Museums, showrooms and company foyers want a white humanoid robot that greets visitors, walks beside them, gestures, and hands over light things such as a cup or a brochure. It must face a seated or standing guest without towering over them, and look finished from every side. It works indoors, in the dry, on level floors, among people who may touch it.

Host staff aren't technicians. One person must be able to change the battery without tools. A stop control must leave the robot standing safely with its legs unpowered. For service it hangs from the maker's gantry on two M8 eye bolts to DIN 580.

The maker is a small robot builder with its own machine shop and a few skilled fitters. It can't pay for large moulds or casting patterns. Any joint drive must be replaceable on the bench without setting up the whole robot again.

| Target or limit | Value |
|---|---|
| Volume | 50 a year |
| Height, upright | 1.45 m at most |
| Mass with battery | 70 kg at most |
| Reach, shoulder centre to fingertip | 550 mm at least |
| Payload in each outstretched hand | 1.5 kg |
| Walking speed | 3 km/h |
| Running time on one battery | 2 h |
| Highest voltage anywhere | 60 V DC |
| Leg power off after a stop | within 5 s, both feet down, posture held |
| Battery change | one person, no tools |
| Parts and shop work per robot | about €70,000 |

## Design

**What the legs must carry**

I start with the legs, because they set the mass. I budget 63 kg: 17.5 kg a leg and 28 kg for trunk, arms and head. A thigh of 290 mm, a shank of 265 and an ankle 110 above the floor put the hips at 665. The crown is 645 above them, so the robot stands 1,310 mm tall.

On one foot, the standing hip holds up the trunk 104 mm to its side and the free leg 208 mm away: 9.81 × (28 × 0.104 + 17.5 × 0.208) = 64 N m in roll. The knee carries 54.6 kg. With the shank leaning 30° it stands 132 mm off the load line, which is 71 N m. With the whole weight on the toe, the ankle sees 618 N × 0.139 m = 86 N m.

Strain wave gears at 100:1 suit this: no backlash to upset balance, and a hollow middle for cables. A size 25 set gives 87 N m rated and 204 repeated peak, and takes hip roll, hip pitch and knee. Size 20 gives 52 and 107, and takes hip yaw and both ankle axes; its motor limits it to 45 N m rated. The ankle's 86 N m is therefore for moments only. Each leg has six axes, each arm seven, each hand six and the neck three, 41 in all.

**Three axes in one hip**

I want the three hip axes to cross in one point, so that the leg's geometry stays simple. Yaw sits above and roll inside the joint. Pitch is the problem. A size 25 module is 97 mm long without its rear spigot. Placed directly on the pitch axis, with its output face where the thigh plate starts, 57 mm out, it would end 154 mm from the hip's centre. Inboard, that is past the robot's middle plane at 104. Outboard, the hips grow to 516 mm wide. So the pitch drive lies inside the thigh, 145 mm below the joint, and tilts a cross through a crank and a rod with equal 33 mm levers. The ankle does the same from inside the shank with 28 mm levers. The knee has room for its module directly between the thigh plates, which stand 114 mm apart.

The rods pay for this. At peak torque the hip rod carries 160 / 0.033 = 4.8 kN and the ankle rod 107 / 0.028 = 3.8 kN. Every step pulls on them. I estimate 62 N m at the ankle in walking: 2.2 kN on 48 mm² beside the pin, or 46 MPa. The pin hole raises that at least threefold, to about 140 MPa from nought. That is an amplitude of 70, more than the 60 or so I allow anodised 7075 where a bush frets. Both rods are therefore 42CrMo4 at 950 MPa, milled, with 20 mm eyes.

The hip rod also pulls 34 mm outside its drive's bearing: 4.85 kN × 34.2 mm = 166 N m of tilt. That module gets a 102 mm crossed roller bearing rated at 970 N m, bolted to the thigh through its outer race, so the rod's force passes by the gear. The ankle crank runs in its own 70 × 90 ball bearing. The yaw module, on which the leg hangs, gets a 90 mm output bearing.

**One kind of joint drive**

Twenty joints need more than a small bought servo gives. Complete actuators of this size would take much of the €70,000, and we need 1,000 a year. I buy frameless motors, gear sets, bearings and brakes, and we turn the housings in 6061 and the shafts in 42CrMo4. Four sizes share one layout. A dowel in each output meets its link one way only, and the encoder's zero is set to that dowel on the bench, so modules swap. The nine forearm, wrist and neck axes use one bought servo of 5 N m, and the twelve finger and thumb axes a bought worm gear motor of 0.5 N m.

The arm is 190 + 210 + 166 + 86 = 652 mm from shoulder to fingertip. Held out level with 1.5 kg in the palm, the shoulder needs about 19 N m (size 17, 24 rated), the elbow about 9 (size 14, 10 rated) and the wrist about 3 (5 rated).

**Frame and skin for fifty robots**

The trunk is two 8 mm plates of 6061, 108 mm over their outsides, joined by a 16 mm pelvis plate in 7075, shoulder mounts and a neck deck. A casting would save screws, but it needs patterns. We screw the bare frame up in a jig and ream each dowel hole through plate and member at once; those pieces stay a set. The legs' crosses, yokes and side plates are milled 7075.

The skin has about sixty different nylon pieces. Moulds for them would never pay at 50 sets a year, so they are printed in PA12 powder and painted, mostly with walls of 2 or 2.5 mm. That also lets a cover carry its screw posts and vents at no extra tooling. Only the small rubber grip pads are pressed in moulds. The windows are resin, printed and polished.

**Power, stopping and cables**

Fourteen lithium cells would charge to 58.8 V and leave 1.2 V for what braking legs feed back. Thirteen charge to 54.6 V, and a shunt regulator burns off anything above 56 V. The pack holds 48 V × 10 Ah = 480 Wh. It slides into a cradle and onto its plug, behind a door with two thumb screws.

Cutting power in mid-step could topple the robot, even with its legs locked. The stop button therefore trips a safety relay, which tells the computer to set both feet down and crouch, and opens two contactors 3 s later. Spring brakes in the leg modules then set. In the deepest crouch, with the shank leaning 55°, each knee holds 46 kg × 9.81 × 0.217 m / 2 = 49 N m; its brake holds 120.

Each limb has one chain of loose cores, 48 V and a bus pair, running from driver to driver. Each power core ends in its own bullet pin and the bus pair in a 4 mm plug, so a finished loom passes the legs' bores, 8 mm at the narrowest, core by core. Slack at hip, knee and ankle takes up the twist.

**Putting it together**

The legs, built aside, go up into the pelvis plate. Then come the back plate with the power board, shoulder drives, neck deck and the front plate with the computers. Trunk covers follow, then arms, then head. With the battery out, a driver reaches the chest's screws through holes in the back plate. Two blocks beside the neck take the lifting eyes through openings in the back cover.

**Check against the brief**

- Height: met, 1.31 m against 1.45.
- Mass: to be weighed. The budget of 63 kg leaves 7 kg for the second supply I ask for below.
- Reach: met, 652 mm against 550.
- Payload: to be tested. The arm drives carry it at rated torque with the load in the palm, but the elbow has only about a tenth to spare on estimated weights. Forearm and hand must be weighed; if they are heavier, the elbow needs a larger module. On the tips of four straight fingers it is too much for steady holding: the link turns each 44 mm tip 1.44 times as fast as the knuckle, so the lever is 86 + 1.44 × 44 = 149 mm, and 3.7 N × 149 mm = 0.55 N m is above the drives' 0.5 rating. The grasping program must therefore lay such a load in the palm.
- 3 km/h: to be tested. Hip pitch and knee turn at 320°/s.
- Two hours: to be tested. It allows 240 W on average. Computers and graphics module can take 95 W of that, so the drives' share has to be worked out.
- 60 V: met by the battery, 54.6 V full. Peaks while the legs brake, with the regulator acting at 56 V, are to be tested.
- Stop: power goes after 3 s, which meets the time; the crouch is to be tested.
- Battery change: met, with two thumb screws.
- Gantry: met, two M8 threads for eyes of 140 kg each, with half of the 63 kg on either, with the slings spread to clear the ears.
- Drive replacement: to be tested for fourteen of the twenty modules. The nine servos' paired dowels also fit half a turn round, so their zero must be checked. Missed in the hands, where keys and thumb drives are bonded, at the hip, ankle and wrist roll drives, which bonded ball covers and caps shut in, and at the hip yaw drives, whose output screws lie behind the hip balls. Screws or clips must replace these bonds; the room for them has to be worked out.
- 50 a year and €70,000: not costed. Own modules, shared sizes and printed covers serve both. Part prices and shop hours must be added up before release.
- Guests' touch: not shown. Closing gaps at the joints, the push of a moving arm and the warmth of the covers have to be measured; where they can hurt, covers or torque limits must change.

Some weak spots stay open, and I accept none that could bring the robot down on a guest. At full ankle torque the rod's fatigue life is untested, so such peaks must stay rare. A rod of each kind must first outlast a fatigue test, at 3.8 kN for the ankle and 4.8 kN for the hip. If it breaks, a thicker one must pass, and the covers must make room for it. A deep bend on one leg exceeds the knee's rated torque, with 116 N m against 87, so the motion program must keep it brief. If the 48 V fails in mid-step, the brakes lock the joints but the robot can still topple. A second small supply, with contactors and fuses of its own that the stop also opens, must carry legs, computers, inertial unit and safety relay until both feet are down; its size and weight have to be worked out. None of the changes I ask for is drawn yet in the model below, and they and all the tests named here hold up its release. Arms and neck have no brakes and sink slowly. Whether a loaded arm can trap a guest that way must be tested; if so, the shoulder and elbow modules need brakes too. The covers aren't sealed, so this robot stays indoors.

design.py (build123d, millimetres) builds the pieces and their assembly, and ends with product, the parts list, where each made piece names the folder of its shop programs. Part 1 of 6:

FILE: design.py
"""Walker X: a 1.3 m, 63 kg two-legged service robot with 41 driven axes.

The robot faces -y and its left side is +x. Every piece is drawn in the frame of its link: the trunk's origin lies
between the hip centres, a leg link's on its upper joint with the leg along -z, an arm link's on its inner joint
with the arm along +x. Both legs share one frame and mechanism, and so do both arms; only covers are handed.
"""
import math
from bisect import bisect
from collections import defaultdict
from contextlib import contextmanager
from functools import cache
from itertools import accumulate
from types import SimpleNamespace as Sizes

from build123d import *


# ---------------------------------------------------------------- skeleton
HIP_X, THIGH, SHANK, ANKLE = 104, 290, 265, 110
SHOULDER_X, SHOULDER_Z, SHOULDER_RISE = 214, 360, 15
UPPER_ARM, ELBOW_RISE, FOREARM = 190, 10, 210
NECK_Z = 472  # where neck pitch and roll cross

# Angles from upright with the arms hanging: (right, left) as it stands, then the range.
POSE = {
    "hip yaw": ((-2, 4), (-35, 35)), "hip roll": ((-16, 15), (-25, 25)), "hip pitch": ((36, 70), (-25, 95)),
    "knee": ((62, 84), (0, 130)), "ankle pitch": ((-26, -27), (-55, 35)), "ankle roll": ((-16, 15), (-25, 25)),
    "shoulder pitch": ((95, 95), (-45, 170)), "shoulder roll": ((88, 76), (-5, 135)), "arm twist": ((-8, -16), (-100, 100)),
    "elbow": ((28, 30), (0, 125)), "forearm twist": ((56, 60), (-100, 100)),
    "wrist pitch": ((20, 3), (-35, 35)), "wrist roll": ((0, 0), (-35, 35)),
    "finger": ((16, 16), (0, 85)), "thumb swing": ((85, 85), (0, 90)), "thumb bend": ((15, 15), (0, 80)),
    "neck yaw": ((-4, -4), (-60, 60)), "neck pitch": ((0, 0), (-20, 35)), "neck roll": ((0, 0), (-15, 15)),
}

# ---------------------------------------------------------------- threads and fits
PITCH = {2: 0.4, 2.5: 0.45, 3: 0.5, 4: 0.7, 5: 0.8, 6: 1, 8: 1.25}
CLEAR = {2: 2.4, 2.5: 2.9, 3: 3.4, 4: 4.5, 5: 5.5, 6: 6.6, 8: 9}
HEAD = {2: 3.8, 2.5: 4.5, 3: 5.5, 4: 7, 5: 8.5, 6: 10, 8: 13}  # ISO 4762 head diameter; its height is the thread's diameter
SINK = {2: 4.4, 2.5: 5, 3: 6, 4: 7.5, 5: 9.5, 6: 11, 8: 14}  # counterbore
SLIP, GRIP, LEAD_IN = 0.04, 0.03, 0.5  # play of a pilot, interference of a ground press fit, chamfer of a seat
CLOSE, SNUG = 0.01, 0.02  # play of the pilots that centre a strain wave set; play of a frame's spigot or a floating or bonded bearing's outer ring
FLOAT = 0.6  # axial room behind a floating bearing
TRUNNION_UNDER = 0.05  # a trunnion is cut this much under size, and its hard anodising brings it to f7
STEM_UNDER = 0.04  # likewise a cable tube's stem, which comes to g6
TRIM_T, PAD_HEIGHT = 5.5, 1.3  # depth of a narrow trim; how far a rubber pad stands up
LINER = 0.8  # wall of the nylon bushes that guard a cable in a metal bore
WALL, THIN, SEAM, BOND = 2.5, 2, 0.6, 0.15  # printed walls, the gap between covers, a bond line
LAND = 0.8  # a printed wall that is cut aslant ends this thick

# ---------------------------------------------------------------- servo modules
# The cable tube's rear end runs in a lip seal and a ball bearing inside the rotor shaft: the one keeps the gear's grease from the encoders, the other centres the code disc.
# Along z, output face at z = 0: crossed roller bearing, strain wave set, frameless motor, encoders, driver, cap.
# A leg module has a spring-applied brake inside its rotor. The rotor's angle is read from a magnet ring, the joint's from an optical code disc.
# The rotor's front bearing takes the wave generator's thrust both ways: each of its rings goes in with retaining compound for 175 C, on a bare, primed seat.
# A dowel lets each output meet its link one way only; the encoder's zero is set to that dowel on the bench, so modules swap without new zeroing.
# It is pressed into the bare output ring, which lies on an anvil, so no bearing takes the force. The screws' friction carries the torque.
FLOOR, SHIELD, SPIGOT, BOARD, CAP_FLOOR = 5, 3.5, 2, 1.6, 2.5
ROTOR_BEARING_W, CAP_SCREW, BOARD_SCREW, BOARD_CLOCK = 4, 2.5, 2, 135
BRAKE_FLANGE, BRAKE_PILOT, BRAKE_SCREW, BRAKE_HUB, ROTOR_SLEEVE = 2, 0.6, 2.5, 6, 1.5
BRAKE_LEAD_AT, LEAD_GROOVE, LEAD_GROOVE_DEPTH = 180, 6.5, (1.6, 2.4, 1.5)  # the brake lead's groove: its angle, its width, and its depth in floor, bore and end shield


def module(**sizes):
    m = Sizes(**sizes)
    m.cup_z = -m.ring_h
    m.spline_z = m.cup_z - m.cup
    m.mount_z = m.spline_z + 3  # the flange's face, which seats on the link
    m.floor_z = m.spline_z - m.spline_w
    m.stack_z = m.floor_z - FLOOR - 1 - m.coil
    m.shield_z = m.stack_z - m.stack - m.coil - 1 - SHIELD  # the shield's rear face
    m.back_z = m.shield_z + 2  # the motor housing's rear face
    m.board_z = m.shield_z - 3.5
    m.end_z = m.board_z - BOARD - 3.5 - CAP_FLOOR
    m.cap_pcd = m.motor + 6.5
    m.body = m.motor + 13
    m.brake_z = m.floor_z - FLOOR - m.brake[1] if m.brake else None  # the brake's rear face
    m.race, m.race_pcd, m.race_screw, m.race_n, m.race_sink, m.race_length = m.nose, m.pcd, m.tie, m.tie_n, 0, m.tie_length
    m.name, m.flare, m.stem = m.size, 0, m.tube_bearing[0]
    return m


# dowel: diameter, length, depth in the output, and its places there (radius, angle). brake: diameter and length of its body.
# tube_bearing: bore, outside and width of the cable tube's bearing; seal: the width of the lip seal before it, which has the same diameters.
M25 = module(size=25, ratio=100, nose=85, spline_w=10, pcd=75, tie=4, tie_n=12, tie_length=50, pd=63.5, cup=21.8, boss=40, boss_pcd=30, boss_screw=6, boss_length=16,
             ring=60, ring_h=16, out_pcd=46, out_screw=6, out_n=8, spigot=26, flange=102, flange_pcd=94, flange_screw=4, flange_n=8, dowel=(5, 20, 8, [(25, 180)]), brake=(39, 20),
             motor=70, stack=18, coil=5, gap=51, rotor=43, rim=2, shaft=20, bearing=27, shaft_bore=15, tube=14, tube_bore=10, tube_bearing=(12, 18, 4), seal=3, idler=(30, 42, 7), board="Leg driver")
M20 = module(size=20, ratio=100, nose=70, spline_w=7.5, pcd=62, tie=3, tie_n=12, tie_length=45, pd=50.8, cup=21.3, boss=32, boss_pcd=24, boss_screw=5, boss_length=12,
             ring=50, ring_h=14, out_pcd=38, out_screw=5, out_n=8, spigot=22, flange=88, flange_pcd=81, flange_screw=4, flange_n=8, dowel=(4, 16, 6, [(21, 180)]), brake=(32, 14),
             motor=60, stack=12, coil=4.5, gap=43, rotor=36, rim=1.8, shaft=17, bearing=23, shaft_bore=13, tube=12, tube_bore=8, tube_bearing=(10, 15, 4), seal=3, idler=(17, 26, 5), board="Leg driver")
M17 = module(size=17, ratio=100, nose=60, spline_w=6.5, pcd=54, tie=3, tie_n=12, tie_length=40, pd=43.2, cup=20, boss=27, boss_pcd=19.5, boss_screw=4, boss_length=10,
             ring=40, ring_h=12, out_pcd=30, out_screw=4, out_n=6, spigot=18, flange=73, flange_pcd=67, flange_screw=3, flange_n=6, dowel=(4, 16, 6, [(16, 180)]), brake=None,
             motor=50, stack=12, coil=4, gap=35, rotor=26, rim=1.6, shaft=15, bearing=21, shaft_bore=11, tube=10, tube_bore=6, tube_bearing=(8, 12, 3.5), seal=3, idler=(15, 21, 4), board="Arm driver")
M14 = module(size=14, ratio=100, nose=50, spline_w=6, pcd=44, tie=3, tie_n=8, tie_length=35, pd=35.6, cup=17.5, boss=23, boss_pcd=17, boss_screw=3, boss_length=8,
             ring=32, ring_h=11, out_pcd=24, out_screw=3, out_n=6, spigot=14, flange=63, flange_pcd=57, flange_screw=3, flange_n=6, dowel=(3, 12, 5, [(12.5, 180)]), brake=None,
             motor=40, stack=12, coil=3.6, gap=25.5, rotor=17, rim=1.5, shaft=12, bearing=18, shaft_bore=9, tube=8, tube_bore=4.5, tube_bearing=(6, 10, 3), seal=2, idler=(15, 21, 4), board="Arm driver")
# The whole leg hangs on the hip yaw's output bearing, so that module has a larger one, on a flared gear housing.
YAW = Sizes(**vars(M20) | dict(name="yaw", ring=66, race=90, race_pcd=82, race_screw=4, race_length=20, flare=11, tie_sink=4.5, tie_length=30))
# So has the hip pitch, whose crank tilts it with 166 N m at peak torque. That module is bolted to the thigh through its outer race, so the rod's force passes by the gear.
HAUNCH = Sizes(**vars(M25) | dict(name="pitch", ring=76, race=M25.flange, race_pcd=92, race_screw=3, race_n=8, race_sink=3.2, race_length=16, flare=11, tie_sink=8.5, tie_length=30))
# The bought actuator of forearm, wrist and neck has the same mounting, and an output disc at each end.
SERVO = Sizes(nose=36, flange=48, flange_pcd=42, flange_screw=3, flange_n=4, mount_z=-17, body=38, end_z=-52, ring=24, out_pcd=17, out_screw=3, out_n=4, tube_bore=7,
              dowel=(2, 10, 4, [(9.5, 90), (9.5, 270)]))
# In a one-piece fork it goes in with the play of a shim, and its dowels are longer: they stand proud of the ear, for pliers to draw them.
SERVO_SHIM, DRAWN_DOWEL = 0.5, 16
# A module that goes sideways into a one-piece yoke has a dowel that stands only as proud as its spigot; the shoulder roll's ends under the cap.
SHORT_DOWELS = {"hip roll": M25.dowel[2] + SPIGOT, "ankle roll": M20.dowel[2] + SPIGOT, "shoulder roll": 12}
OUTPUT_ZONE = 0.025  # the position tolerance of a link's holes for an output's spigot and dowel
# A loom is loose, fine-stranded FEP cores, each (across, up, diameter, colour): plus, minus, and the twisted bus pair or a finger encoder's four-core lead.
LEG_LOOM = Sizes(d=5.4, bend=9.5, cores=((-1.35, 0, 2.6, "red"), (1.35, 0, 2.6, "black"), (0, 1.8, 1.6, "blue")))
ARM_LOOM = Sizes(d=3.2, bend=5.6, cores=((-0.8, -0.1, 1.5, "red"), (0.8, -0.1, 1.5, "black"), (0, 1, 1.2, "blue")))
FINGER_LOOM = Sizes(d=2, bend=3.7, cores=((-0.45, -0.4, 0.8, "red"), (0.45, -0.4, 0.8, "black"), (0, 0.45, 1, "blue")))
# The motor's three leads come through the end shield under the pads at the angles of phases, and the brake's at that of brake.
# Two notches in the cap, at 0 and 90 degrees, lay the driver's sockets open: their width, where they begin, and where a loom is plugged.
# A channel leads from the cap's bore to the second. track: the radius at which the code disc is read; halls: that of the two sensors under the magnet ring's rim, and their angles.
DRIVERS = {"Leg driver": Sizes(d=57, bore=13, holes=51, phases=(75, 115, 155), brake=(BRAKE_LEAD_AT,), track=10.7, halls=(15, (20, -70)), notch=16, notch_from=16.5, plug=20, channel=9, loom=LEG_LOOM),
           "Arm driver": Sizes(d=38, bore=9, holes=33, phases=(74, 108, 142), brake=(), track=8.5, halls=(11.5, (175, 85)), notch=11, notch_from=9.5, plug=12, channel=5, loom=ARM_LOOM)}

# ---------------------------------------------------------------- gimbals: a roll drive in a cross, tilted by crank and rod
# out: the roll drive's output face; half: the cross's side faces; plate: the link's side plates; reach: joint to crank.
# rim: the radius of the cross's ring. A leg's cheeks flare into it, out to root, by the radius blend.
# bush: bore, outside, length and flange of a trunnion's wrapped bush. The rod's force bears on it, at 55 MPa at most (the lining bears 140).
# Peak torque holds where the lever stands square to the rod (4.9 kN at the hip, 3.8 kN at the ankle); the controller keeps to that force toward the range's ends.
HIP = Sizes(drive=M25, pitch=HAUNCH, out=50, half=56, ring_t=13, pad=17, rim=59, root=45, blend=16, bush=(25, 28, 7, 35), plate=(57, 65), lever=33, lever_angle=-35, boss=18, phase=0,
            pin=(10, 8, 14), rod=7, eye=10, reach=145, crank=83, crank_t=20, swing=60)
HOCK = Sizes(drive=M20, pitch=M20, out=43, half=48, ring_t=8, pad=14, rim=46, side=21, root=34, blend=10, bush=(17, 19, 5, 25), plate=(49, 55), lever=28, lever_angle=0, boss=17, phase=22.5,
             pin=(10, 8, 14), rod=6, eye=10, reach=136, crank=74, crank_t=20, swing=55)
WRIST = Sizes(drive=SERVO, pitch=SERVO, out=26, half=28, ring_t=4, pad=9, rim=26, side=10, root=0, bush=(10, 12, 4, 18), plate=(29, 34), lever=17, lever_angle=0, boss=9, phase=45,
              pin=(4, 3, 7), rod=3, eye=5, reach=72, crank=43, crank_t=9, swing=35)
# Every step pulls on the hip and ankle rods, so they are cut from quenched and tempered bar (30 HRC, 950 MPa), and the edges of their bores are broken.
ROD_GAP, ROD_ROOM, PIN_ROOM = 0.8, 0.6, 1.5  # a rod's gap to its side plate; the room round the ankle rod in the shank's covers, and what its pins' heads add
# The ankle crank runs in a thin ball bearing of its own, 16 inboard of the rod: it takes up to 8 kN (it bears 12.7 at rest), and the drive's output bearing no moment.
CRANK_BEARING, CRANK_BEARING_X, CRANK_HOUSING_D, CRANK_HOUSING_FLOOR = (70, 90, 10), 38, 96, 4
HIP_YOKE = Sizes(gimbal=HIP, width=48, ear=41, inner=57.5, outer=70, arch=(70, 80), base=86, pocket=64, cup=48, cup_pcd=55)
ANKLE_YOKE = Sizes(gimbal=HOCK, width=52, ear=34, inner=50.5, outer=60, arch=(60, 73), base=73, pocket=52, cup=32, cup_pcd=41)
HIP_BALL, WRIST_BALL, HIP_CLEAR, ANKLE_CLEAR, CROSS_FILLET = 68, 34, 91, 78, 1
ANKLE_WINDOW = (37, 6.5)  # where the cross's ring comes through the ankle's ball: half its angle about the roll axis, and where it begins along that

# ---------------------------------------------------------------- leg frames
KNEE_OUT = 50  # the knee drive's output face
THIGH_POSTS, POST_D, POST_BOSS, POST_SCREW = [(-36, -94), (36, -94), (-20, -216)], 20, 7, 8
POST_THREAD, POST_SPIGOT, CUP_FLANGE = 17, 14, 2.5
THIGH_CLIP, SHANK_CLIP = (-32, -196), (12, -206)
THIGH_COVER_SCREWS = [(-12, -70), (-2, -212), (4, -243)]
SPINE_T, BLOCK_Z, BLOCK_SIZE, BLOCK_SCREWS = 14, -184, (68, 18), (-24, 0, 24)
BLOCK_DOWEL, BLOCK_DOWEL_Y, DOWEL_DEPTH = 5, 12, 8
SHANK_COVER_SCREWS = [(-12, -204), (-14, -236)]
SENSOR_D, SENSOR_H, SENSOR_PCDS = 80, 25, (32, 66)
LINE_FUSE_AT, LINE_FUSE_Z = -45, -67  # on the ankle roll drive: the angle from its lower socket, and the height
SOLE_T, TREAD_T, FOOT_TOE, FOOT_HEEL, FOOT_HALF = 9, 3, -140, 88, 71
FOOT_SCREWS = [(x, y) for x in (-42, 42) for y in (-84, 46)]

# ---------------------------------------------------------------- arm and neck frames
# A knuckle is a ring on one drive's flange with a foot for the next drive's output.
SHOULDER_KNUCKLE = Sizes(drive=M17, next=M14, out=43, ring_t=8, foot=(41, 48), half=22, barrel=40, barrel_half=38, barrel_end=38)
ELBOW_KNUCKLE = Sizes(drive=M14, next=SERVO, out=38, ring_t=8, foot=(36, 43), half=18, barrel=37, barrel_half=29, barrel_end=31)
NECK_KNUCKLE = Sizes(drive=SERVO, next=SERVO, out=26, ring_t=5, foot=(28, 33), half=13)
SHOULDER_OUT, BRACKET_T, BRACKET_TOP, BRACKET_HALF = -54, 9, 49.5, 21
CAP_SCREWS = [(-49.5, -11), (-49.5, 11)]
ARM_RING_T, ARM_RING_HALF, ARM_PLATE, ARM_SCREW_PITCH, ARM_DOWEL, ARM_DOWEL_Z = 21, 34, (33, 38), (13, 17), 4, 13
ARM_COVER_SCREWS = [(80, 12), (132, 12)]
FOREARM_RING_T, FOREARM_SLEEVE, FOREARM_SCREW_PITCH = 10, 10, (10, 28)  # the ring goes on round the twist drive's flange as a sleeve
BRIDGE_R, BRIDGE_T, BRIDGE_SCREWS, BRIDGE_DOWELS, BRIDGE_DOWEL = 28.5, 8, (46, 90, 134), (68, 112), 4  # the block between the forearm's plates: an arc round the wrist's pitch drive
FOREARM_COVER_SCREWS = [(74, -15), (168, -21)]
NECK_YAW_Z, NECK_D, NECK_YOKE_HALF, NECK_YOKE_T, SLEEVE_SCREW = 400, 78, 14, 6, (0, 429)
HEAD_SCREWS = [(-24, 545), (24, 545), (-21, 506), (21, 506)]

# ---------------------------------------------------------------- trunk frame
FRAME_Y, FRAME_T, PELVIS_T, MOUNT_T, DECK_T = 46, 8, 16, 12, 10
PELVIS_SCREWS, MOUNT_SCREWS, DECK_SCREWS = (-50, -18, 18, 50), (-18, 28), (-34, 34)
FRAME_DOWEL, PELVIS_DOWELS, MOUNT_DOWELS, DECK_DOWELS = 6, (-34, 34), (-31, 10), (-20, 20)
# The bare frame of the trunk, and that of each shank, upper arm and forearm, is screwed up in its jig before anodising.
# Each dowel hole is then reamed through plate and member at once, and the pieces stay a set: (plates, members).
REAMED_TOGETHER = ((("Back plate", "Front plate"), ("Pelvis plate", "Shoulder mount", "Neck deck")), (("Shank spine", "Shank cheek B"), ("Shank block",)),
                   (("Shank cheek A",), ("Shank spine", "Shank block")), (("Arm plate A", "Arm plate B"), ("Arm ring",)), (("Forearm plate A", "Forearm plate B"), ("Forearm bridge",)))
LIFT_AT, LIFT_WIDTH, LIFT_Z, LIFT_T, LIFT_TOP, LIFT_EYE = (97, 20), 20, 373, 12, 421, 8
WAIST_POSTS, CHEST_POSTS, BACK_POSTS = [(-92, 160), (92, 160)], [(-66, 303), (66, 303), (-32, 172), (32, 172)], [(-112, 290), (112, 290), (-62, 372), (62, 372)]
BATTERY, BATTERY_Z, BATTERY_SCREWS = (150, 72, 200), 243, [(x, z) for x in (-85, 85) for z in (190, 318)]
PLUG_Z, PLUG_NOSE, PLUG_HEIGHT = 220, (34, 16), 16  # the pack's nose, which meets the XT60 plug on the power board
CRADLE_PLAY, CRADLE_WALL, CRADLE_END, DOOR_HALF, DOOR_SCREWS, DOOR_SEAT = 0.3, 3, 116, 88.5, [(-81, 250), (81, 250)], 132
COMPUTER, COMPUTER_AT = (92, 36, 104), [(-50, 242), (50, 242)]
GRAPHICS_Z, GATEWAY, GATEWAY_Z = 340, (60, 24, 14, 70), 288  # the bus gateway: width, height, depth, and the pitch of its screws
# Cooling: foam baffles close the gaps between the front plate and the skin, and grommets its cable holes. Room air comes in behind that wall, by the back's slots, the rear louvres
# and round the hips; it passes battery, converter and power board, and the fans drive it through the computers' fins, past the graphics module and out of the front louvres.
# 6 litres a second carry 120 W off with a rise of 14 K, and the pack lies in the intake air.
WAIST_BAFFLE = ((0, 95.5), (142, 95.5), (147.5, 112, 30), (147.5, 190, 150), (141.5, 225, 100), (148, 262), (152, 264), (158, 275, 20), (159.5, 286), (153.5, 308), (0, 308))
SHOULDER_BAFFLE = ((44, 370), (134, 370), (134, 381), (131, 392), (127.5, 401, 10), (114, 408.5, 60), (92, 414, 100), (56, 414))
GROMMET, GROMMETS = 14, [(0, 310), (-78, 324), (78, 324), (56, 324)]
BACK_VENT, BACK_VENT_AT, BACK_VENT_PITCH, BACK_VENT_N = (24, 3), (127, 304), 7, 8
POWER_BOARD, POWER_BOARD_Z, POWER_HOLES, STANDOFF = (130, 84), 240, (120, 74), 6
# Sockets on the power board, from its middle; those of which there are two are given for the left side.
SOCKETS = {"leg": (52, -24), "arm": (50, 28), "neck": (0, 31), "computer": (36, 15), "fan": (60, 2), "converter": (20, 33), "bus": (17, 8), "contactors": (0, -34),
           "relay": (-38, 35), "inertial unit": (38, 36), "regulator": (40, -2), "power button": (-36, 4), "charge": (-28, -36), "leg fuse": (30, -23), "prop": (0, -5)}
PACK_SCREWS = [(x, z) for x in (-94, 94) for z in (214, 344)]
POWER_AT, RESET_AT, CHARGE_AT, RELAY_AT, REGULATOR_AT = (-52, 362), (-28, 362), (44, 362), (-88, 260), (88, 260)
STOP_AT, FAN_AT, SPEAKER_AT = (0, 362), [(-50, 242), (50, 242)], (88, 124)

# ---------------------------------------------------------------- hand
HAND_BASE, HAND_PCD, KNUCKLE_X, FINGER_PITCH, PHALANX, FINGERTIP = 54, 32, 166, 22.5, 42, 44
# neck and reach: where the motor's case begins and ends; foot: its mounting face, from the output's axis. The threads lie in the foot's corners, beside the motor.
FINGER_DRIVE = Sizes(head=8, half=4, motor=17, neck=11, reach=36, foot=6, width=19, screws=((-28, 7.5), (-18, -7.5)), thread=3, pin=2.5, hub=7.5, key=4)
PIN_HOLE, PIVOT_HOLE, KEY_WAY = 2.45, 2.7, 4.2  # drilled after printing; the key is bonded in its way
LINK_ARM, LINK_START, LINK_END, LINK_T = 6.5, 40, -45, 1.5  # crossed link between a finger's two joints
THUMB_AT, THUMB_BASE = (98, -10, 23), 45
PHALANX_PAD, TIP_PAD, PAD_EDGE, CUFF_X = (10.5, 24.5), (17, 47), -3, 67
PINS, KEYS = {"Finger pin": 18, "Link pin": 10}, {"Finger key": 19, "Swing key": 28}
PALM_PLATE, PALM_SCREWS = (6, 10), [(72, -15), (72, 15), (119, -34), (119, 34)]
PALM_HALF, PALM_SPOT_FACE, SWING_ROOM, HAND_BOARD_X = 44.5, 0.5, 0.5, 121

# ---------------------------------------------------------------- skin
# Rows of a smooth body: (along it, half its width, its low side, its high side, fullness of the section).
TRUNK = ((90, 151, -102, 93, 3.2), (112, 157, -112, 98, 3.2), (185, 156, -117, 100, 3.2), (225, 151, -118, 100, 3), (258, 158, -120, 102, (2.8, 3)),
         (288, 171, -121, 103, (2.6, 3)), (340, 168, -118, 102, (2.6, 3)), (385, 155, -102, 94, (2.6, 3)), (411, 138, -78, 76, (2.6, 2.8)),
         (424, 108, -46, 48, 2.6))
PACK = ((56, 108, 116, 402, 5), (90, 106, 118, 401, 5), (116, 104, 121, 400, 5), (130, 97, 129, 392, 5), (136, 84, 142, 380, 5))
HELMET = ((441, 60, -76, 98, (2.4, 3.2)), (470, 76, -86, 110, (2.3, 3)), (505, 88, -95, 117, (2.3, 2.7)), (552, 91, -98, 118, 2.4), (586, 83, -86, 107, 2.3),
          (615, 65, -63, 85, 2.2), (635, 41, -34, 56, 2.1), (645, 12, -1, 23, 2))
THIGH_SLANT = 22
THIGH_SKIN = ((-56, 83, -56, 56, (4, 5)), (20, 85, -60, 58, (4, 5)), (90, 84, -66, 61, (4, 5.5)), (150, 81, -66, 61, (4.1, 6)),
              (220, 77, -59, 55, (4.2, 6)), (THIGH + 52, 74, -52, 52, (5, 5)))
SHANK_SKIN = ((-58, 70, -58, 58, (6, 6)), (20, 72, -58, 58, (5.5, 5.5)), (90, 73, -56, 55, (4.5, 5)), (160, 71, -54, 54, (4.5, 5)),
              (215, 70, -50, 50, (5.5, 6)), (SHANK + 42.5, 69.5, -45, 45, (7, 7)))
FOOT_SKIN = ((SOLE_T + TREAD_T - ANKLE, FOOT_HALF, FOOT_TOE, FOOT_HEEL, 3), (-86, 68, -134, 85, 3), (-76, 54, -119, 80, 3), (-68, 42, -97, 74, 3.2), (-62.5, 31, -75, 69, 4))
CAP_SKIN = ((-58, 56, -63, 63, 2.4), (-42, 57, -63, 63, 2.5), (0, 48, -55, 55, 2.9), (24, 38, -52, 52, 3), (46, 22, -43, 43, 3))
ARM_SKIN = ((49, 44, -44, 44, 2.5), (85, 45, -44, 44, 2.7), (135, 47, -38, 40, 3.4), (UPPER_ARM + 40, 48, ELBOW_RISE - 40, ELBOW_RISE + 40, 4.6))
FOREARM_SKIN = ((44, 39, -36, 36, 2.6), (68, 42, -40, 40, 2.5), (130, 44, -40, 40, 3.8), (172, 44, -37, 37, 4.2), (FOREARM + 27.5, 44, -30, 30, 4.8))
HAND_SKIN = ((HAND_BASE, 31, -22, 22, 4), (72, 38, -24, 23, 4), (105, 47, -24, 23, 4), (140, 49, -21, 21, 4.5), (157, 48, -14, 16, 5))
FINGER_SKIN = ((-10, 10, -10, 10, 4), (20, 10, -10.5, 10, 3.6), (PHALANX + 9.5, 9.6, -9.5, 9.5, 4))
TIP_SKIN = ((10.5, 9.4, -9.5, 9.5, 3), (26, 9, -8.5, 8.5, 2.6), (FINGERTIP, 7.5, -6, 7, 2.3))
VISOR_Z, VISOR_Y, BROW_Z, CAMERA_BAR, BELLY_WINDOW = (506, 553), -18, 596, (124, 23, 360), (80, 22, 132)
MIC_SLIT, MIC_Z = (1.6, 36), 473
MICROPHONE, MIC_Y = (12, 42, 4), -74
CHEST_CAMERA, CHEST_CAMERA_Y, BROW_CAMERA, BROW_CAMERA_Y, BROW_CAMERA_Z = (118, 20, 18), -104, (60, 14, 16), -69, 594


# ================================================================ drawing aids
VIEW = {"x": Plane.YZ, "y": Plane.XZ, "z": Plane.XY}  # an outline seen along x is (y, z), along y (x, z), along z (x, y)
WAY = {"x": Vector(1, 0, 0), "y": Vector(0, 1, 0), "z": Vector(0, 0, 1)}
UP, DOWN = Plane((0, 0, 0), (0, 0, 1), (0, 1, 0)), Plane((0, 0, 0), (0, 0, -1), (0, 1, 0))  # bodies along z, their low side in front
BACKWARD, EDGEWISE = Plane((0, 0, 0), (0, 1, 0), (0, 0, 1)), Plane((0, 0, 0), (1, 0, 0), (0, 1, 0))
CUT, KEEP = Mode.SUBTRACT, Mode.INTERSECT
CENTRE, FAR = [(0, 0)], 500


def polar(r, angle, about=(0, 0)):
    return about[0] + r * math.cos(math.radians(angle)), about[1] + r * math.sin(math.radians(angle))


def bolt_circle(pcd, count, first=0, about=(0, 0)):
    return [polar(pcd / 2, first + 360 * k / count, about) for k in range(count)]


def corners(centre, width, height):
    return [(centre[0] + i * width / 2, centre[1] + j * height / 2) for i in (-1, 1) for j in (-1, 1)]


def spot(axis, point, at):
    u, v = point
    return Vector(*{"x": (at, u, v), "y": (u, at, v), "z": (u, v, at)}[axis])


def joined(bends):
    """The face inside a chain of bends, each (start, middle, end) of an arc or one sharp corner, with lines between."""
    edges = []
    for bend, following in zip(bends, bends[1:] + bends[:1]):
        if len(bend) == 3:
            edges.append(Edge.make_three_point_arc(*bend))
        if (bend[-1] - following[0]).length > 1e-6:
            edges.append(Edge.make_line(bend[-1], following[0]))
    face = Face(Wire(edges))
    return face if face.normal_at().Z > 0 else -face


def outline(*corners):
    """A polygon through corners (u, v), or (u, v, radius) where it is rounded."""
    points, bends = [Vector(*c[:2]) for c in corners], []
    for k, corner in enumerate(corners):
        p = points[k]
        if len(corner) == 2:
            bends.append([p])
            continue
        a, b = (points[k - 1] - p).normalized(), (points[(k + 1) % len(points)] - p).normalized()
        half, r = math.acos(a.dot(b)) / 2, corner[2]
        bends.append([p + a * (r / math.tan(half)), p + (a + b).normalized() * (r / math.sin(half) - r), p + b * (r / math.tan(half))])
    return joined(bends)


def hull(*circles):
    """The outline of a band drawn anticlockwise round circles (u, v, radius); it passes a negative one on the other side."""
    normals, bends = [], []
    for (u, v, r), (u2, v2, r2) in zip(circles, circles[1:] + circles[:1]):
        normals.append(math.degrees(math.atan2(v2 - v, u2 - u) - math.acos((r - r2) / math.hypot(u2 - u, v2 - v))))
    for k, (u, v, r) in enumerate(circles):
        start, turn = normals[k - 1], (normals[k] - normals[k - 1]) % 360 - 360 * (r < 0)
        bends.append([Vector(*polar(r, start + turn * f, (u, v))) for f in ((0, 0.5, 1) if r else (0,))])
    return joined(bends)


def frame(u0, u1, v0, v1, radius=0):
    return outline(*[(u, v, radius) if radius else (u, v) for u, v in ((u0, v0), (u1, v0), (u1, v1), (u0, v1))])


def oblong(width, height, u=0, v=0):
    du, dv = max(width - height, 0) / 2, max(height - width, 0) / 2
    return hull((u - du, v - dv, min(width, height) / 2), (u + du, v + dv, min(width, height) / 2))


def disc(d, u=0, v=0):
    return Face(Wire.make_circle(d / 2, Plane((u, v, 0))))


def both_sides(*corners):
    """The corners of a symmetric outline from those on its +u side."""
    return [*corners, *((-c[0], *c[1:]) for c in corners[::-1] if c[0])]


def keyhole(radius, width, to, blend):
    """A round ear at the origin on a band that runs to v = to."""
    v = math.sqrt((radius + blend) ** 2 - (width / 2 + blend) ** 2) + 0.1
    return hull((0, 0, radius), (width / 2 + blend, v, -blend), (width / 2, to, 0), (-width / 2, to, 0), (-width / 2 - blend, v, -blend))


def eased(face, radius):
    """The outline with its inside corners rounded for an end mill."""
    inside = lambda v: sum(face.is_inside(Vector(*polar(0.2, a, (v.X, v.Y)))) for a in range(5, 360, 15)) > 13
    return face.fillet_2d(radius, [v for v in face.vertices() if inside(v)])


def dog_bone(length, eye, neck, blend):
    """Two eyes on a narrower shank along u."""
    u, v = math.sqrt((eye + blend) ** 2 - (neck + blend) ** 2) + 0.1, neck + blend
    return hull((0, 0, eye), (u, -v, -blend), (length - u, -v, -blend), (length, 0, eye), (length - u, v, -blend), (u, v, -blend))


def arc_slot(radius, width, start, end, about=(0, 0)):
    arc = lambda r, angles: [Vector(*polar(r, a, about)) for a in angles]
    tip = lambda a, turns: [Vector(*polar(width / 2, a + t, polar(radius, a, about))) for t in turns]
    middle = (start + end) / 2
    return joined([arc(radius + width / 2, (start, middle, end)), tip(end, (0, 90, 180)), arc(radius - width / 2, (end, middle, start)), tip(start, (180, 270, 360))])


def lay(axis, face, at):
    return face.moved(Location(VIEW[axis])).moved(Location(WAY[axis] * at))


def prism(axis, face, start, end):
    return Solid.extrude(lay(axis, face, start), WAY[axis] * (end - start))


def rods(axis, points, d, start, end):
    return [prism(axis, disc(d, *p), start, end) for p in points]


def spun(axis, face, point=(0, 0), at=0, sense=1):
    """The solid that a section (radius, height) sweeps about an axis through point."""
    return Solid.revolve(lay("y", face, 0), 360, Axis.Z).moved(Location(Plane(spot(axis, point, at), z_dir=WAY[axis] * sense)))


def pad(axis, faces, start, end, mode=Mode.ADD):
    """Extrudes outlines along an axis into the piece in work."""
    faces = faces if isinstance(faces, list) else [faces]
    extrude([lay(axis, f, start) for f in faces], amount=end - start, dir=WAY[axis], mode=mode)


def turn(*corners):
    """Revolves a section (radius, z) about z."""
    revolve(lay("y", outline(*corners), 0), Axis.Z)


def holes(axis, points, d, start, end):
    pad(axis, [disc(d, *p) for p in points], start, end, CUT)


def seat(axis, point, d, mouth, bottom):
    """A bore for a bearing or pilot, with its lead-in."""
    depth = abs(bottom - mouth)
    add(spun(axis, outline((0, 0), (d / 2 + LEAD_IN, 0), (d / 2, LEAD_IN), (d / 2, depth), (0, depth)), point, mouth, math.copysign(1, bottom - mouth)), mode=CUT)


def tapped(axis, points, d, mouth, depth):
    """Blind threads; depth runs from the mouth, with its sign, and the core hole goes two pitches further."""
    holes(axis, points, d, mouth, mouth + depth)
    holes(axis, points, d - PITCH[d], mouth, mouth + depth + math.copysign(2 * PITCH[d], depth))


def reamed(axis, points, d, mouth, depth):
    """Blind dowel holes; depth runs from the mouth, with its sign, and the drill goes 0.5 further and ends in its point."""
    r, end = d / 2 - 0.1, abs(depth)
    section = outline((0, 0), (d / 2, 0), (d / 2, end), (r, end), (r, end + 0.5), (0, end + 0.5 + 0.6 * r))
    add([spun(axis, section, p, mouth, math.copysign(1, depth)) for p in points], mode=CUT)


def sunk(axis, points, d, face, through, depth=None):
    """Counterbored holes for socket screws whose heads lie at face."""
    holes(axis, points, CLEAR[d], face, through)
    holes(axis, points, SINK[d], face, face + math.copysign(depth or d + 0.2, through - face))


def screw_wells(axis, points, foot, outside, d=3):
    """What a cover's post loses to its screw: the head sits 2 above the post's foot."""
    way = math.copysign(1, outside - foot)
    section = outline((0, -1), (CLEAR[d] / 2, -1), (CLEAR[d] / 2, 2), (SINK[d] / 2 + 0.1, 2), (SINK[d] / 2 + 0.1, abs(outside - foot)), (0, abs(outside - foot)))
    return [spun(axis, section, p, foot, way) for p in points]


# ---------------------------------------------------------------- smooth bodies
def section(x, half, low, high, n_low, n_high):
    """The outline across x. A fullness of 2 is an ellipse, 6 nearly a rectangle."""
    mid, edges, count = (low + high) / 2, [], 14
    for rise, n in ((high - mid, n_high), (low - mid, n_low)):
        turns = [k * math.pi / 200 for k in range(201)]
        fine = [(half * math.copysign(abs(round(math.cos(t), 9)) ** (2 / n), math.cos(t)), mid + rise * abs(round(math.sin(t), 9)) ** (2 / n)) for t in turns]
        run = [0, *accumulate(math.dist(a, b) for a, b in zip(fine, fine[1:]))]
        points = []
        for k in range(count + 1):
            s = run[-1] * k / count
            i = min(bisect(run, s) - 1, len(run) - 2)
            points.append(Vector(x, *(a + (b - a) * (s - run[i]) / (run[i + 1] - run[i]) for a, b in zip(fine[i], fine[i + 1]))))
        ways = [Vector(0, 0, way * math.copysign(run[-1] / count, rise)) for way in (1, -1)]
        edges.append(Edge.make_spline(points, ways, parameters=list(range(count + 1)), scale=False))
    return Wire(edges)


def closing(row, depth, dome):
    """Rows that round an end off over depth, as a barrel across the width or as a dome."""
    x, half, low, high, *n = row
    mid = (low + high) / 2
    return [(x + depth * (1 - math.sqrt(1 - f * f)), half * (f if dome else 1), mid + (low - mid) * f, mid + (high - mid) * f, *n)
            for f in (0.14, 0.28, 0.42, 0.56, 0.7, 0.8, 0.88, 0.94, 0.98, 1)]


def even(rows):
    """Rows at even steps, on curves that pass through the given ones and never overshoot them."""
    steps = [math.hypot(b[0] - a[0], max(abs(v - u) for u, v in zip(a[1:4], b[1:4]))) for a, b in zip(rows, rows[1:])]
    rates = [[(v - u) / h for u, v in zip(a, b)] for a, b, h in zip(rows, rows[1:], steps)]
    slopes = [rates[0], *([2 * p * q / (p + q) if p * q > 0 else 0 for p, q in zip(a, b)] for a, b in zip(rates, rates[1:])), rates[-1]]
    out, count = [], min(2 * len(rows) + 2, 26)
    for i in range(count):
        s, k = i * sum(steps) / (count - 1), 0
        while k < len(steps) - 1 and s > steps[k]:
            s, k = s - steps[k], k + 1
        t, h = s / steps[k], steps[k]
        out.append([(1 + 2 * t) * (1 - t) ** 2 * a + t * (1 - t) ** 2 * h * p + t * t * (3 - 2 * t) * b + t * t * (t - 1) * h * q
                    for a, b, p, q in zip(rows[k], rows[k + 1], slopes[k], slopes[k + 1])])
    return out


def body(rows, inset=0, ends=("open", "open"), at=Plane.XY):
    """A smooth solid along x through rows, its surface moved in by inset. An end is open, shut (flat), barrel or dome."""
    rows = [(*r[:4], *(r[4] if isinstance(r[4], tuple) else (r[4], r[4]))) for r in rows]
    for way, how in zip((1, -1), ends):
        first, *rest = rows[::way]
        rows = ((closing(first, way * (first[3] - first[2]) / 2, how == "dome") if how in ("barrel", "dome") else [first]) + rest)[::way]
    rows, moved = even(rows), []
    for k, (x, half, low, high, *n) in enumerate(rows):
        a, b = rows[max(k - 1, 0)], rows[min(k + 1, len(rows) - 1)]
        dx, dw, dh = b[0] - a[0], b[1] - a[1], (b[3] - b[2] - a[3] + a[2]) / 2
        along = inset * dh / math.hypot(dx, dh)  # each row steps along the surface's normal, and narrows to suit its own slope
        across = lambda d: (inset * math.hypot(dx, d) - along * d) / dx
        moved.append([x + along, half - across(dw), low + across(a[2] - b[2]), high - across(b[3] - a[3]), *n])
    for k, way, how in ((0, 1, ends[0]), (-1, -1, ends[1])):
        if inset and how in ("open", "shut"):
            near, x = moved[k + way], rows[k][0] + way * (inset if how == "shut" else -0.3 * inset)
            moved[k] = [v + (w - v) * (x - moved[k][0]) / (near[0] - moved[k][0]) for v, w in zip(moved[k], near)]
    return Solid.make_loft([section(*r) for r in moved]).moved(Location(at))


def hollow(outer, inner, posts=(), cuts=()):
    """A wall between two bodies, with posts left standing inside it, less its openings."""
    wall = outer.cut(inner.cut(*posts) if posts else inner)
    return wall.cut(*cuts) if cuts else wall


def handed(part):
    """The right-hand piece from the left-hand one."""
    with BuildPart() as right:
        add(part.mirror(Plane.YZ))
    return right.part


def other_side(part):
    """The piece for the other face of an arm or hand."""
    with BuildPart() as other:
        add(part.mirror(Plane.XZ))
    return other.part


# ================================================================ standard parts
@cache
def make_screw(d, length):
    """ISO 4762."""
    with BuildPart() as screw:
        turn((0, -length), (d / 2, -length), (d / 2, 0), (HEAD[d] / 2, 0), (HEAD[d] / 2, d), (0, d))
        pad("z", outline(*bolt_circle(0.92 * d, 6)), 0.45 * d, d, CUT)
    return screw.part


def make_tapping_screw(d, length):
    with BuildPart() as screw:
        turn((0, -length), (d / 2, -length), (d / 2, 0), (0.95 * d, 0), (0.95 * d, 0.5 * d), (0.7 * d, 0.8 * d), (0, 0.8 * d))
        pad("z", [frame(-0.5 * d, 0.5 * d, -0.3, 0.3), frame(-0.3, 0.3, -0.5 * d, 0.5 * d)], 0.3 * d, d, CUT)
    return screw.part


@cache
def make_ring(bore, outside, start, end):
    with BuildPart() as ring:
        turn((bore / 2, start), (outside / 2, start), (outside / 2, end), (bore / 2, end))
    return ring.part


def make_inner_ring(bore, outside, width):
    """The inner ring of a sealed ball bearing, with its balls and seals drawn as one ridge"""
    a, t = bore / 2, (outside - bore) / 6
    r, mid = a + 2 * t - 0.03, width / 2
    with BuildPart() as ring:
        turn((a, 0), (a + t, 0), (a + t, 0.3), (r, 0.3), (r, mid - t / 2), (r + t / 2, mid), (r, mid + t / 2), (r, width - 0.3), (a + t, width - 0.3), (a + t, width), (a, width))
    return ring.part


def make_outer_ring(bore, outside, width):
    t = (outside - bore) / 6
    r, mid = outside / 2 - t, width / 2
    with BuildPart() as ring:
        turn((r, 0), (outside / 2, 0), (outside / 2, width), (r, width), (r, mid + t / 2), (r + t / 2, mid), (r, mid - t / 2))
    return ring.part


@cache
def make_pin(d, length):
    with BuildPart() as pin:
        turn((0, 0), (d / 2 - 0.3, 0), (d / 2, 0.3), (d / 2, length - 0.3), (d / 2 - 0.3, length), (0, length))
    return pin.part


# ================================================================ servo module
def ties(m):
    return bolt_circle(m.pcd, m.tie_n, 180 / m.tie_n)


def race_holes(m):
    return bolt_circle(m.race_pcd, m.race_n, 180 / m.race_n)


def race_top(m):
    return -max(m.tie, m.race_screw) - 0.5


def brake_holes(m):
    return bolt_circle(m.brake[0] + 6, 3, 90)


def brake_flange(m):
    return m.brake[0] + 11


def dowel_holes(m, axis, start, end, clock=0, about=(0, 0)):
    """Reamed for the dowels of a drive's output."""
    d, _, _, places = m.dowel
    holes(axis, [polar(r, angle + clock, about) for r, angle in places], d, start, end)


def flange_holes(m, first=0):
    return bolt_circle(m.flange_pcd, m.flange_n, first)


def out_holes(m, first=None):
    return bolt_circle(m.out_pcd, m.out_n, 180 / m.out_n if first is None else first)


def boss_holes(m):
    return bolt_circle(m.boss_pcd, 8)


def cap_holes(m):
    return bolt_circle(m.cap_pcd, 4, 45)


def board_holes(m):
    return bolt_circle(DRIVERS[m.board].holes, 2, BOARD_CLOCK)


def cap_notches(m):
    board = DRIVERS[m.board]
    notch = frame(board.notch_from, m.body, -board.notch / 2, board.notch / 2, 2.5)
    return [notch, notch.rotate(Axis.Z, 90)]


def out_depth(m):
    return 1.5 * m.out_screw + 1.5


def boss_t(m):
    return round(0.084 * m.pd, 1)


def tie_depth(m):
    return m.floor_z + m.tie + 0.5 + m.tie_length + 0.8


def make_output_ring(m):
    r, mid = m.ring / 2, -0.65 * m.ring_h
    with BuildPart() as ring:
        turn((m.tube / 2, m.cup_z - 2), (m.tube / 2 + 1.5, m.cup_z - 2), (m.tube / 2 + 1.5, m.cup_z), (r, m.cup_z), (r, mid - 2), (r + 2, mid), (r, mid + 2), (r, 0),
             (m.spigot / 2, 0), (m.spigot / 2, SPIGOT - LEAD_IN), (m.spigot / 2 - LEAD_IN, SPIGOT), (m.tube / 2 + 1, SPIGOT), (m.tube / 2 + 1, 1), (m.tube / 2, 1))
        holes("z", out_holes(m), m.out_screw, 0, -out_depth(m))
        holes("z", boss_holes(m), m.boss_screw, m.cup_z, m.cup_z + 2 * m.boss_screw)
        dowel_holes(m, "z", 0, -m.dowel[2])
    return ring.part


def make_output_race(m):
    r, mid, top, rim = m.ring / 2 + 0.05, -0.65 * m.ring_h, race_top(m), m.race / 2
    root, lip = max(m.pd / 2, r) + 1, (m.nose - SNUG) / 2 if m is HAUNCH else r + 1.5
    with BuildPart() as race:
        turn((r, m.cup_z + 0.5), (root, m.cup_z + 0.5), (root, m.cup_z), (rim - 1, m.cup_z), (rim - 1, m.cup_z + 2.2), (rim - SLIP / 2, m.cup_z + 2.2),
             (rim - SLIP / 2, top - LEAD_IN), (rim - LEAD_IN, top), (lip, top), (lip, -1), (r, -1), (r, mid + 2), (r + 2, mid), (r, mid - 2))
        holes("z", race_holes(m), CLEAR[m.race_screw], 0, m.cup_z)
        if m is HAUNCH:
            holes("z", race_holes(m), SINK[m.race_screw], 0, top - m.race_sink)
            holes("z", flange_holes(m), CLEAR[m.flange_screw], 0, m.cup_z)
    return race.part


def make_circular_spline(m):
    with BuildPart() as spline:
        turn((0.501 * m.pd, m.floor_z), (m.nose / 2 - CLOSE / 2, m.floor_z), (m.nose / 2 - CLOSE / 2, m.spline_z), (0.501 * m.pd, m.spline_z))  # the fine teeth are drawn smooth
        holes("z", ties(m), CLEAR[m.tie], m.spline_z, m.floor_z)
    return spline.part


def make_flexspline(m):
    r, t, z, b = 0.4965 * m.pd, 0.012 * m.pd, m.cup_z, m.boss / 2
    with BuildPart() as cup:
        turn((m.tube / 2 + 1.5 + CLOSE / 2, z), (b, z), (b, z - t), (r - 4 * t, z - t), (r - t / 2, z - 4 * t), (r - t / 2, m.spline_z + t), (r, m.spline_z), (r, m.floor_z + 0.5),
             (r - 1.5 * t, m.floor_z + 0.5), (r - 1.5 * t, z - 4.5 * t), (r - 4.5 * t, z - 2 * t), (b, z - 2 * t), (b, z - boss_t(m)), (m.tube / 2 + 1.5 + CLOSE / 2, z - boss_t(m)))
        holes("z", boss_holes(m), CLEAR[m.boss_screw], z, z - boss_t(m))
    return cup.part


def make_wave_generator(m):
    a, r, low, race = (m.shaft - 1) / 2, 0.475 * m.pd, m.floor_z + 0.5, 0.41 * m.pd
    with BuildPart() as plug:
        turn((a, low), (r, low), (r, m.spline_z), (race + 1, m.spline_z), (race + 1, m.spline_z - 2), (race - 1, m.spline_z - 2), (race - 1, m.spline_z),
             (a + 3, m.spline_z), (a + 3, m.spline_z + 3), (a, m.spline_z + 3))
    return plug.part


def make_stator_stack(m):
    return make_ring(m.gap, m.motor, m.stack_z - m.stack, m.stack_z)


def make_stator_coils(m, side):
    """The end windings at the front (1) or rear (-1) of the stack."""
    a, b, z, c = m.gap / 2 + 1.3, m.motor / 2 - m.rim, m.stack_z - m.stack * (side < 0), 0.3 * m.coil
    with BuildPart() as coils:
        turn((a, z), (b, z), (b, z + side * (m.coil - c)), (b - c, z + side * m.coil), (a + c, z + side * m.coil), (a, z + side * (m.coil - c)))
    return coils.part


def make_stator_windings(m):
    with BuildPart() as windings:
        add([make_stator_coils(m, 1), make_stator_coils(m, -1)])
        pad("z", slots(m), m.stack_z, m.stack_z - m.stack)
    return windings.part


def slots(m):
    """The copper in the stator's twelve slots."""
    a, b = m.gap / 2 + 1.6, m.motor / 2 - m.rim - 0.3
    return [outline(polar(a, t - 7), polar(b, t - 9), polar(b, t + 9), polar(a, t + 7)) for t in range(0, 360, 30)]


def make_stator(m):
    with BuildPart() as stator:
        add(make_stator_stack(m))
        pad("z", slots(m), m.stack_z, m.stack_z - m.stack, CUT)
    return stator.part


def make_rotor(m):
    return make_ring(m.rotor, m.gap - 1.2, m.stack_z - m.stack - 1, m.stack_z + 1)


def make_motor_ring(m):
    return make_ring(m.shaft + 0.03, m.shaft + 11, shaft_end(m), m.shield_z + 0.5)


def code_disc_d(m):
    return round(2 * DRIVERS[m.board].track + 4.6)

def make_code_disc(m):
    """Its reflecting face runs 1.3 from the sensor on the driver's back."""
    a, r, end, face = m.stem / 2 + 0.015, code_disc_d(m) / 2, m.shield_z - 2.4, m.shield_z - 1.3
    with BuildPart() as code:
        turn((a, end), (a + 0.8, end), (a + 0.8, face), (r, face), (r, face + 0.5), (a, face + 0.5))
    return code.part


def make_brake(m):
    """Magnet, springs, armature and the two friction discs are drawn as one body, and the discs' spline smooth"""
    wall, r, a, flange = m.floor_z - FLOOR, m.brake[0] / 2, m.shaft / 2 + 2.6, (brake_flange(m) - SLIP) / 2
    face, relief = wall + BRAKE_PILOT, m.bearing / 2 + 0.2
    with BuildPart() as brake:
        turn((relief, face), (flange, face), (flange, face - BRAKE_FLANGE), (r, face - BRAKE_FLANGE), (r, m.brake_z), (a, m.brake_z), (a, m.brake_z + BRAKE_HUB + 1),
             (a - 1.2, m.brake_z + BRAKE_HUB + 1), (a - 1.2, wall - 0.3), (relief, wall - 0.3))
        holes("z", brake_holes(m), CLEAR[BRAKE_SCREW], face, face - BRAKE_FLANGE)
    return brake.part


def make_brake_hub(m):
    return make_ring(m.shaft + 2, m.shaft + 5, m.brake_z + 0.5, m.brake_z + 0.5 + BRAKE_HUB)


def make_rotor_cup(m):
    """Is pressed on the shaft behind the brake, and carries the magnet ring round it."""
    a, r, web, back, rear, top = m.shaft / 2 + 1, m.rotor / 2 - 0.015, m.brake_z - 0.7, m.shield_z + 7, m.stack_z - m.stack - 1, m.stack_z + 1
    inside = m.rotor / 2 - ROTOR_SLEEVE
    with BuildPart() as cup:
        turn((a, back), (r + 1, back), (r + 1, rear), (r, rear), (r, top - 0.3), (r - 0.3, top), (inside, top), (inside, web), (a + 0.3, web), (a, web - 0.3))
    return cup.part


def make_wave_washer(m):
    """Drawn as a flat ring at its fitted height"""
    return make_ring(m.bearing - 2, m.bearing - 0.2, m.shield_z + 2, m.shield_z + 2.5)


def make_gear_housing(m):
    a, b, rim, lip = m.pd / 2 + (1 if m is HAUNCH else 1.25), (m.nose - CLOSE) / 2, (m.race - CLOSE) / 2, m.race / 2 - 1 + CLOSE / 2
    flare = [(b, m.cup_z - m.flare), (rim, m.cup_z - m.flare)] if m.flare else []
    top = [(m.ring / 2 + 2, m.cup_z), (m.ring / 2 + 2, m.cup_z - 1), (a, m.cup_z - 1)] if flare else [(a, m.cup_z)]  # clear of the output ring
    with BuildPart() as housing:
        turn((a, m.spline_z), (b - LEAD_IN, m.spline_z), (b, m.spline_z + LEAD_IN), *flare, (rim, m.cup_z + 2), (lip + 0.3, m.cup_z + 2), (lip, m.cup_z + 1.7), (lip, m.cup_z), *top)
        if flare:
            sunk("z", ties(m), m.tie, m.cup_z, m.spline_z, m.tie_sink)
            holes("z", race_holes(m), m.race_screw, m.cup_z, m.cup_z - m.flare)
            if m is HAUNCH:
                holes("z", flange_holes(m), m.flange_screw, m.cup_z, m.cup_z - m.flare)
        else:
            holes("z", ties(m), CLEAR[m.tie], m.cup_z, m.spline_z)
    return housing.part


def lead_groove(start, end):
    """The brake lead's groove as seen along the axis, between two radii."""
    r = LEAD_GROOVE / 2
    return hull((*polar(start + r, BRAKE_LEAD_AT), r), (*polar(end - r, BRAKE_LEAD_AT), r))


def make_motor_housing(m):
    nose, bore, ball, c, wall = m.nose / 2, m.motor / 2 + 0.025, (m.bearing + SNUG) / 2, LEAD_IN, m.floor_z - FLOOR
    root = [(m.body / 2, m.floor_z)] if m.body > m.nose else [(nose + 2.5, m.floor_z), (nose + 2.5, m.floor_z - 3), (m.body / 2, m.floor_z - 6)]
    mouth = wall + BRAKE_PILOT * bool(m.brake)
    pilot = [(brake_flange(m) / 2, wall), (brake_flange(m) / 2, mouth)] if m.brake else []
    with BuildPart() as housing:
        turn((nose + c, m.mount_z), (m.flange / 2 - c, m.mount_z), (m.flange / 2, m.mount_z - c), (m.flange / 2, m.floor_z), *root, (m.body / 2, m.back_z),
             (bore + c, m.back_z), (bore, m.back_z + c), (bore, m.stack_z), (bore - m.rim + 0.8, m.stack_z), (bore - m.rim + 0.8, wall), *pilot, (ball + 0.3, mouth), (ball, mouth + 0.3),
             (ball, m.floor_z - 1), (ball - 0.9, m.floor_z - 1), (ball - 0.9, m.floor_z), (nose, m.floor_z), (nose, m.mount_z - c))
        holes("z", flange_holes(m), m.flange_screw, m.mount_z, m.floor_z)
        tapped("z", ties(m), m.tie, m.floor_z, -tie_depth(m))
        tapped("z", cap_holes(m), CAP_SCREW, m.back_z, 6.4)
        if m.brake:
            holes("z", brake_holes(m), BRAKE_SCREW, m.floor_z, wall)
            floor, side, _ = LEAD_GROOVE_DEPTH  # the brake's lead lies in this groove, under the windings and outside the stator
            pad("z", lead_groove(brake_flange(m) / 2 - 2, m.motor / 2 + side), m.back_z, wall + floor, CUT)
    return housing.part


def make_end_shield(m):
    z, ball, rim, board = m.shield_z, m.bearing / 2, m.motor / 2, DRIVERS[m.board]
    inside, outside = board.holes / 2 - 2.5, (board.d + 1 - SLIP) / 2
    with BuildPart() as shield:
        turn((m.body / 2, z), (m.body / 2, m.back_z), (rim, m.back_z), (rim, z + SHIELD - 0.3), (rim - 0.3, z + SHIELD), (ball + 2, z + SHIELD), (ball + 2, z + 6.5), (ball + 0.3, z + 6.5),
             (ball, z + 6.2), (ball, z + 2), (ball - 1, z + 2), (ball - 1, z + 1), (inside, z + 1), (inside, m.board_z), (outside - LEAD_IN, m.board_z), (outside, m.board_z + LEAD_IN), (outside, z))
        holes("z", cap_holes(m), CLEAR[CAP_SCREW], z, m.back_z)
        holes("z", board_holes(m), BOARD_SCREW, m.board_z, z + SHIELD)
        holes("z", [polar(board.holes / 2, -angle) for angle in board.phases + board.brake], 3.8 if m.brake else 3.2, m.board_z, z + SHIELD)
        if m.brake:
            pad("z", lead_groove(board.holes / 2 - LEAD_GROOVE / 2, rim + LEAD_GROOVE), z + SHIELD, z + SHIELD - LEAD_GROOVE_DEPTH[2], CUT)
    return shield.part


def make_module_cap(m):
    (d, _, width), board = m.idler, DRIVERS[m.board]
    room, tip, bore = (board.d + 1) / 2, m.end_z - 0.5 - width, m.tube / 2 + 1
    with BuildPart() as cap:
        turn((room + LEAD_IN, m.shield_z), (m.body / 2, m.shield_z), (m.body / 2, m.end_z), (d / 2 + 1, m.end_z), (d / 2 + 1, m.end_z - 0.5), (d / 2, m.end_z - 0.5),
             (d / 2, tip + LEAD_IN), (d / 2 - LEAD_IN, tip), (bore + LEAD_IN, tip), (bore, tip + LEAD_IN), (bore, m.end_z + CAP_FLOOR), (room, m.end_z + CAP_FLOOR), (room, m.shield_z - LEAD_IN))
        sunk("z", cap_holes(m), CAP_SCREW, m.end_z, m.shield_z)
        pad("z", cap_notches(m), m.end_z, m.shield_z, CUT)
        pad("z", frame(-board.channel / 2, board.channel / 2, 0, board.plug), m.end_z - 0.5, m.shield_z, CUT)
    return cap.part


def make_liner(d, length):
    with BuildPart() as bush:
        turn((d / 2 - LINER, 0, 0.3), (d / 2 - 0.3, 0), ((d - SLIP) / 2, 0.5), ((d - SLIP) / 2, length), (d / 2 - LINER, length, 0.3))
    return bush.part


def shaft_end(m):
    return m.shield_z - 0.5


def seal_z(m):
    """The shoulder in the rotor shaft on which the tube's seal is seated."""
    return shaft_end(m) + m.tube_bearing[2] + 0.5 + m.seal


def make_tube_seal(m):
    """Its lip faces the gear, and is drawn 0.1 into the tube."""
    a, r, front, rear = m.stem / 2, m.tube_bearing[1] / 2, seal_z(m), seal_z(m) - m.seal
    with BuildPart() as seal:
        turn((a + 0.5, rear), (r, rear), (r, front), (r - 0.7, front), (r - 0.7, rear + 0.8), (a + 1, rear + 0.8), (a + 0.5, front - 0.3), (a - 0.1, front - 0.5))
    return seal.part


def hub_seats(m):
    """Where a braked shaft takes the brake's hub and the rotor cup, each against the collar between them."""
    return [(m.brake_z + 0.5, m.floor_z - FLOOR), (m.shield_z + 6.5, m.brake_z - 0.7)] if m.brake else []
